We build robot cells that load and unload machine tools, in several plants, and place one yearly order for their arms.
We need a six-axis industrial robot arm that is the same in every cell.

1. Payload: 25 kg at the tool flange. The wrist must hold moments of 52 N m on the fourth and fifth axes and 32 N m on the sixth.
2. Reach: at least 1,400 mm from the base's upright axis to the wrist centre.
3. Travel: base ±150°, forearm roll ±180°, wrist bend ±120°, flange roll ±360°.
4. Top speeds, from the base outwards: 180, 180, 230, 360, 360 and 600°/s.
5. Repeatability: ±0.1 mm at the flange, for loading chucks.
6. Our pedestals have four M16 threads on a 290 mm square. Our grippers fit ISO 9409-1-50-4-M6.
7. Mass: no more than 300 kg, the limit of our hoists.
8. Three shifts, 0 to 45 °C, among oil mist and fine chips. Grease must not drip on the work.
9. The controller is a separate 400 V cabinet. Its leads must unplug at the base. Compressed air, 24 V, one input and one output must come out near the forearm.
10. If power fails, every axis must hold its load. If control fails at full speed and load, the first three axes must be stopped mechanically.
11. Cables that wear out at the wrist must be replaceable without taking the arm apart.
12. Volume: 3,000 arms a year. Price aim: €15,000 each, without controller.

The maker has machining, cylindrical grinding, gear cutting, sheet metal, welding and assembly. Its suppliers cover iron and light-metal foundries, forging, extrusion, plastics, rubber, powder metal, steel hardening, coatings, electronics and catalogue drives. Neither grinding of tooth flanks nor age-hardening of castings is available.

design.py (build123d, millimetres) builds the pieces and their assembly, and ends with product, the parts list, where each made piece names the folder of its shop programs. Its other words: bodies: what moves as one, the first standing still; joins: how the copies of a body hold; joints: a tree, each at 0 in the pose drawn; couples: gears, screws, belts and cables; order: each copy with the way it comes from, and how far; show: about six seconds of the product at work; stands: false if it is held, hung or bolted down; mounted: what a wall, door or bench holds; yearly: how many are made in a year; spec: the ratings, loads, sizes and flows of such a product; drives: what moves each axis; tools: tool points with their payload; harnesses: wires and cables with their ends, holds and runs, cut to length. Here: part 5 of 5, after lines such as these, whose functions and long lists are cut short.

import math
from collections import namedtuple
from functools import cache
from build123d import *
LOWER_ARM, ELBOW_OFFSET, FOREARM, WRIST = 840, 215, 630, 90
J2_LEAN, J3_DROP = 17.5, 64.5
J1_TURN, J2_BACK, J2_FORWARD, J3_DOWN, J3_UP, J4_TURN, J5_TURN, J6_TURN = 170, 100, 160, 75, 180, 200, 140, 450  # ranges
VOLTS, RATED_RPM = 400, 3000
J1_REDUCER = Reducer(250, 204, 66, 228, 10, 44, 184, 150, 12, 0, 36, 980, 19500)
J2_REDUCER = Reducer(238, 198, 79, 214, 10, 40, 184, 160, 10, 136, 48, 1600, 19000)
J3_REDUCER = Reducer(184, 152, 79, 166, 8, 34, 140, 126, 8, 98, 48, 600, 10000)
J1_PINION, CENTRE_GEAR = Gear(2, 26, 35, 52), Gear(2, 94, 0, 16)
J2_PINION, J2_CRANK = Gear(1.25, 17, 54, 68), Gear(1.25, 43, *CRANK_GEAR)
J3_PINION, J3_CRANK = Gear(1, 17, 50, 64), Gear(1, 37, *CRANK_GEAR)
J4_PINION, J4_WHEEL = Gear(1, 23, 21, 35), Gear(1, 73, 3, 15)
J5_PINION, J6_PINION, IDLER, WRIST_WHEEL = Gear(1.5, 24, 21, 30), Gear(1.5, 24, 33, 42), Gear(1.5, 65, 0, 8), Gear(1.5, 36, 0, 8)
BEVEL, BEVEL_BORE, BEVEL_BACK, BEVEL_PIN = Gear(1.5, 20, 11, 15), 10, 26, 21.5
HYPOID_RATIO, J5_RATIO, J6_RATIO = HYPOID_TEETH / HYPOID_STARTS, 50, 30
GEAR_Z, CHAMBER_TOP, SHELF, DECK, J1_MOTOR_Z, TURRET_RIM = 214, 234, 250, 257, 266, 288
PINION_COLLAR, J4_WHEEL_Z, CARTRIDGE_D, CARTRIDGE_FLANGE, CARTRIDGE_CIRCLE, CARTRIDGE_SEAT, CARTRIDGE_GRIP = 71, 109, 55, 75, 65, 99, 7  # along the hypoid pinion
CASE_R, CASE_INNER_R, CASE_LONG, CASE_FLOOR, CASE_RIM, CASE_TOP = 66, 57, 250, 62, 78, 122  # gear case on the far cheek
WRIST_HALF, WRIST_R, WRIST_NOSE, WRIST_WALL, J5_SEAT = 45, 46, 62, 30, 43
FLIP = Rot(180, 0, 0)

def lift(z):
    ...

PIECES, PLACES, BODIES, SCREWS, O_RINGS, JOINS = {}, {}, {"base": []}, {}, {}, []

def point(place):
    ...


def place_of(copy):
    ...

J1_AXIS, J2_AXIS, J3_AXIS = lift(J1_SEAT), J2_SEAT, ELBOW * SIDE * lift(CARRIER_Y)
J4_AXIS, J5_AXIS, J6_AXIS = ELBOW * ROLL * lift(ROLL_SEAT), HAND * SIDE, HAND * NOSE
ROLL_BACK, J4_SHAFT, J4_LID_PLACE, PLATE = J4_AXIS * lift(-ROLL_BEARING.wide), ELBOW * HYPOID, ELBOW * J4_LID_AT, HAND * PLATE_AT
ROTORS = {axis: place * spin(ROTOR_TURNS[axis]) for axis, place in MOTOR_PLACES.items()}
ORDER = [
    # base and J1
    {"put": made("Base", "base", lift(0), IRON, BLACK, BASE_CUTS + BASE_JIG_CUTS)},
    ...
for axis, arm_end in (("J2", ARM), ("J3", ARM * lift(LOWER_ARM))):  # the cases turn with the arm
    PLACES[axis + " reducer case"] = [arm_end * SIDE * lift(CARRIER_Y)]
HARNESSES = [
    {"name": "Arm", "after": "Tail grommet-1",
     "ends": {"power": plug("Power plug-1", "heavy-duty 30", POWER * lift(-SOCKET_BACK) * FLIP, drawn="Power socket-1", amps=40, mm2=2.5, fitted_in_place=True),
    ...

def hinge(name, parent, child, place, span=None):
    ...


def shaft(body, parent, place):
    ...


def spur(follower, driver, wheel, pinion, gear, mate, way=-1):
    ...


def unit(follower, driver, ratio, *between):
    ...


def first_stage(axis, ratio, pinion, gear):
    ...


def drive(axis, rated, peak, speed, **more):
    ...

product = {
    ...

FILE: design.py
    # The ranges are the controller's limits, and it keeps the links and a wide tool apart. The hard stops of J1 to J3 lie a little beyond them; J4 to J6 have none
    "joints": [
        hinge("J1", "base", "turret", J1_AXIS * lift(35), (-J1_TURN, J1_TURN)),
        hinge("J2", "turret", "lower arm", J2_AXIS * lift(40), (-J2_FORWARD - J2_LEAN, J2_BACK - J2_LEAN)),
        hinge("J3", "lower arm", "elbow", J3_AXIS * lift(40), (J3_DROP - J3_DOWN, J3_DROP + J3_UP)),
        hinge("J4", "elbow", "forearm", J4_AXIS * lift(-11), (-J4_TURN, J4_TURN)),
        hinge("J5", "forearm", "wrist", J5_AXIS, (-J5_TURN, J5_TURN)),
        hinge("J6", "wrist", "flange", J6_AXIS * lift(58), (-J6_TURN, J6_TURN)),
        shaft("J1 input", "turret", lift(CHAMBER_TOP)), shaft("J1 rotor", "turret", ROTORS["J1"] * FLIP),
        *(shaft(f"J2 crank {k}", "turret", at * lift(45)) for k, at in enumerate(PLACES["J2 reducer crank"], 1)), shaft("J2 rotor", "turret", ROTORS["J2"]),
        *(shaft(f"J3 crank {k}", "elbow", at * lift(45)) for k, at in enumerate(PLACES["J3 reducer crank"], 1)), shaft("J3 rotor", "elbow", ROTORS["J3"]),
        shaft("J4 shaft", "elbow", J4_SHAFT * lift(J4_WHEEL_Z)), shaft("J4 rotor", "elbow", ROTORS["J4"] * FLIP),
        shaft("J5 input", "forearm", J5_AXIS * lift(CASE_FLOOR)), shaft("J5 idler", "forearm", place_of("Idler-1") * FLIP), shaft("J5 rotor", "forearm", ROTORS["J5"]),
        shaft("J6 input", "wrist", J6_AXIS * lift(50)), shaft("J6 cross shaft", "wrist", J5_AXIS * lift(WRIST_WALL)),
        shaft("J6 front idler", "forearm", place_of("Idler-2")), shaft("J6 rear idler", "forearm", place_of("Idler-3")), shaft("J6 rotor", "forearm", ROTORS["J6"]),
    ],
    "couples": [
        unit("J1 input", "J1", J1_REDUCER.pins - 1, "J1 reducer input-1", "J1 reducer case-1"), spur("J1 rotor", "J1 input", "J1 pinion-1", "Centre gear-1", J1_PINION, CENTRE_GEAR),
        *first_stage("J2", J2_REDUCER.pins, J2_PINION, J2_CRANK), *first_stage("J3", -J3_REDUCER.pins, J3_PINION, J3_CRANK),
        {"follows": "J4 shaft", "drive": "J4", "ratio": -HYPOID_RATIO, "between": ["Hypoid pinion-1", "Hypoid ring-1"]}, spur("J4 rotor", "J4 shaft", "J4 pinion-1", "J4 wheel-1", J4_PINION, J4_WHEEL),
        unit("J5 input", "J5", -J5_RATIO, "J5 reducer input-1", "J5 reducer carrier-1"),
        spur("J5 idler", "J5 input", "Idler-1", "J5 wheel-1", IDLER, WRIST_WHEEL), spur("J5 rotor", "J5 idler", "J5 pinion-1", "Idler-1", J5_PINION, IDLER),
        unit("J6 input", "J6", -J6_RATIO, "J6 reducer input-1", "J6 reducer carrier-1"), spur("J6 cross shaft", "J6 input", "Mitre gear-1", "Mitre gear-2", BEVEL, BEVEL),
        spur("J6 front idler", "J6 cross shaft", "Idler-2", "J6 wheel-1", IDLER, WRIST_WHEEL), spur("J6 rear idler", "J6 front idler", "Idler-3", "Idler-2", IDLER, IDLER),
        spur("J6 rotor", "J6 rear idler", "J6 pinion-1", "Idler-3", J6_PINION, IDLER),
    ],
    # The J6 train passes through J5, so its idlers and motor turn with J5 as well; the couples give only J6's share
    # The J1 motor rides on its reducer's case, so that stage's ratio is the number of the disc's lobes.
    # Ratios in all: J1 127, J2 121, J3 104, J4 72, J5 75, J6 45. At the axes' top speeds the motors make 4430, 4250, 4610, 5040, 5250 and 5400 rpm; the rated torques hold up to 3000.
    "drives": [drive("J1", 980, 2450, 210), drive("J2", 1400, 3500, 210), drive("J3", 560, 1400, 265), drive("J4", 110, 280, 420), drive("J5", 70, 175, 420), drive("J6", 40, 100, 720, **{"with": "J5"})],
    "tools": [{"on": "Tool flange-1", "at": point(J6_AXIS * lift(WRIST)), "payload_kg": 25}],
    "harnesses": HARNESSES,
    "order": ORDER,
    "show": [
        {"move": {"J1": 50, "J2": -55, "J3": 70, "J5": -58}, "seconds": 1.2},
        {"move": {"J2": -75, "J3": 75, "J5": -43, "J6": 90}, "seconds": 0.7},
        {"move": {"J1": 0, "J2": -20, "J3": 85, "J4": 90, "J5": 60, "J6": 0}, "seconds": 1.2},
        {"move": {"J1": -125, "J2": -65, "J3": 80, "J4": 180, "J5": 58, "J6": -180}, "seconds": 1.6},
        {"move": {"J1": 0, "J2": 0, "J3": 0, "J4": 0, "J5": 0, "J6": 0}, "seconds": 1.6}],
    "stands": False,
    "mounted": ["Base-1"],  # by four M16 anchors, which belong to the site
    "spec": {"grams": 250000, "volts": VOLTS, "watts": 1000, "celsius": [0, 45], "mates": [["Tool flange-1", "PCD 50"]],
             "loads": [{"joint": "J4", "newton_metres": 52}, {"joint": "J5", "newton_metres": 52}, {"joint": "J6", "newton_metres": 32}]},
}
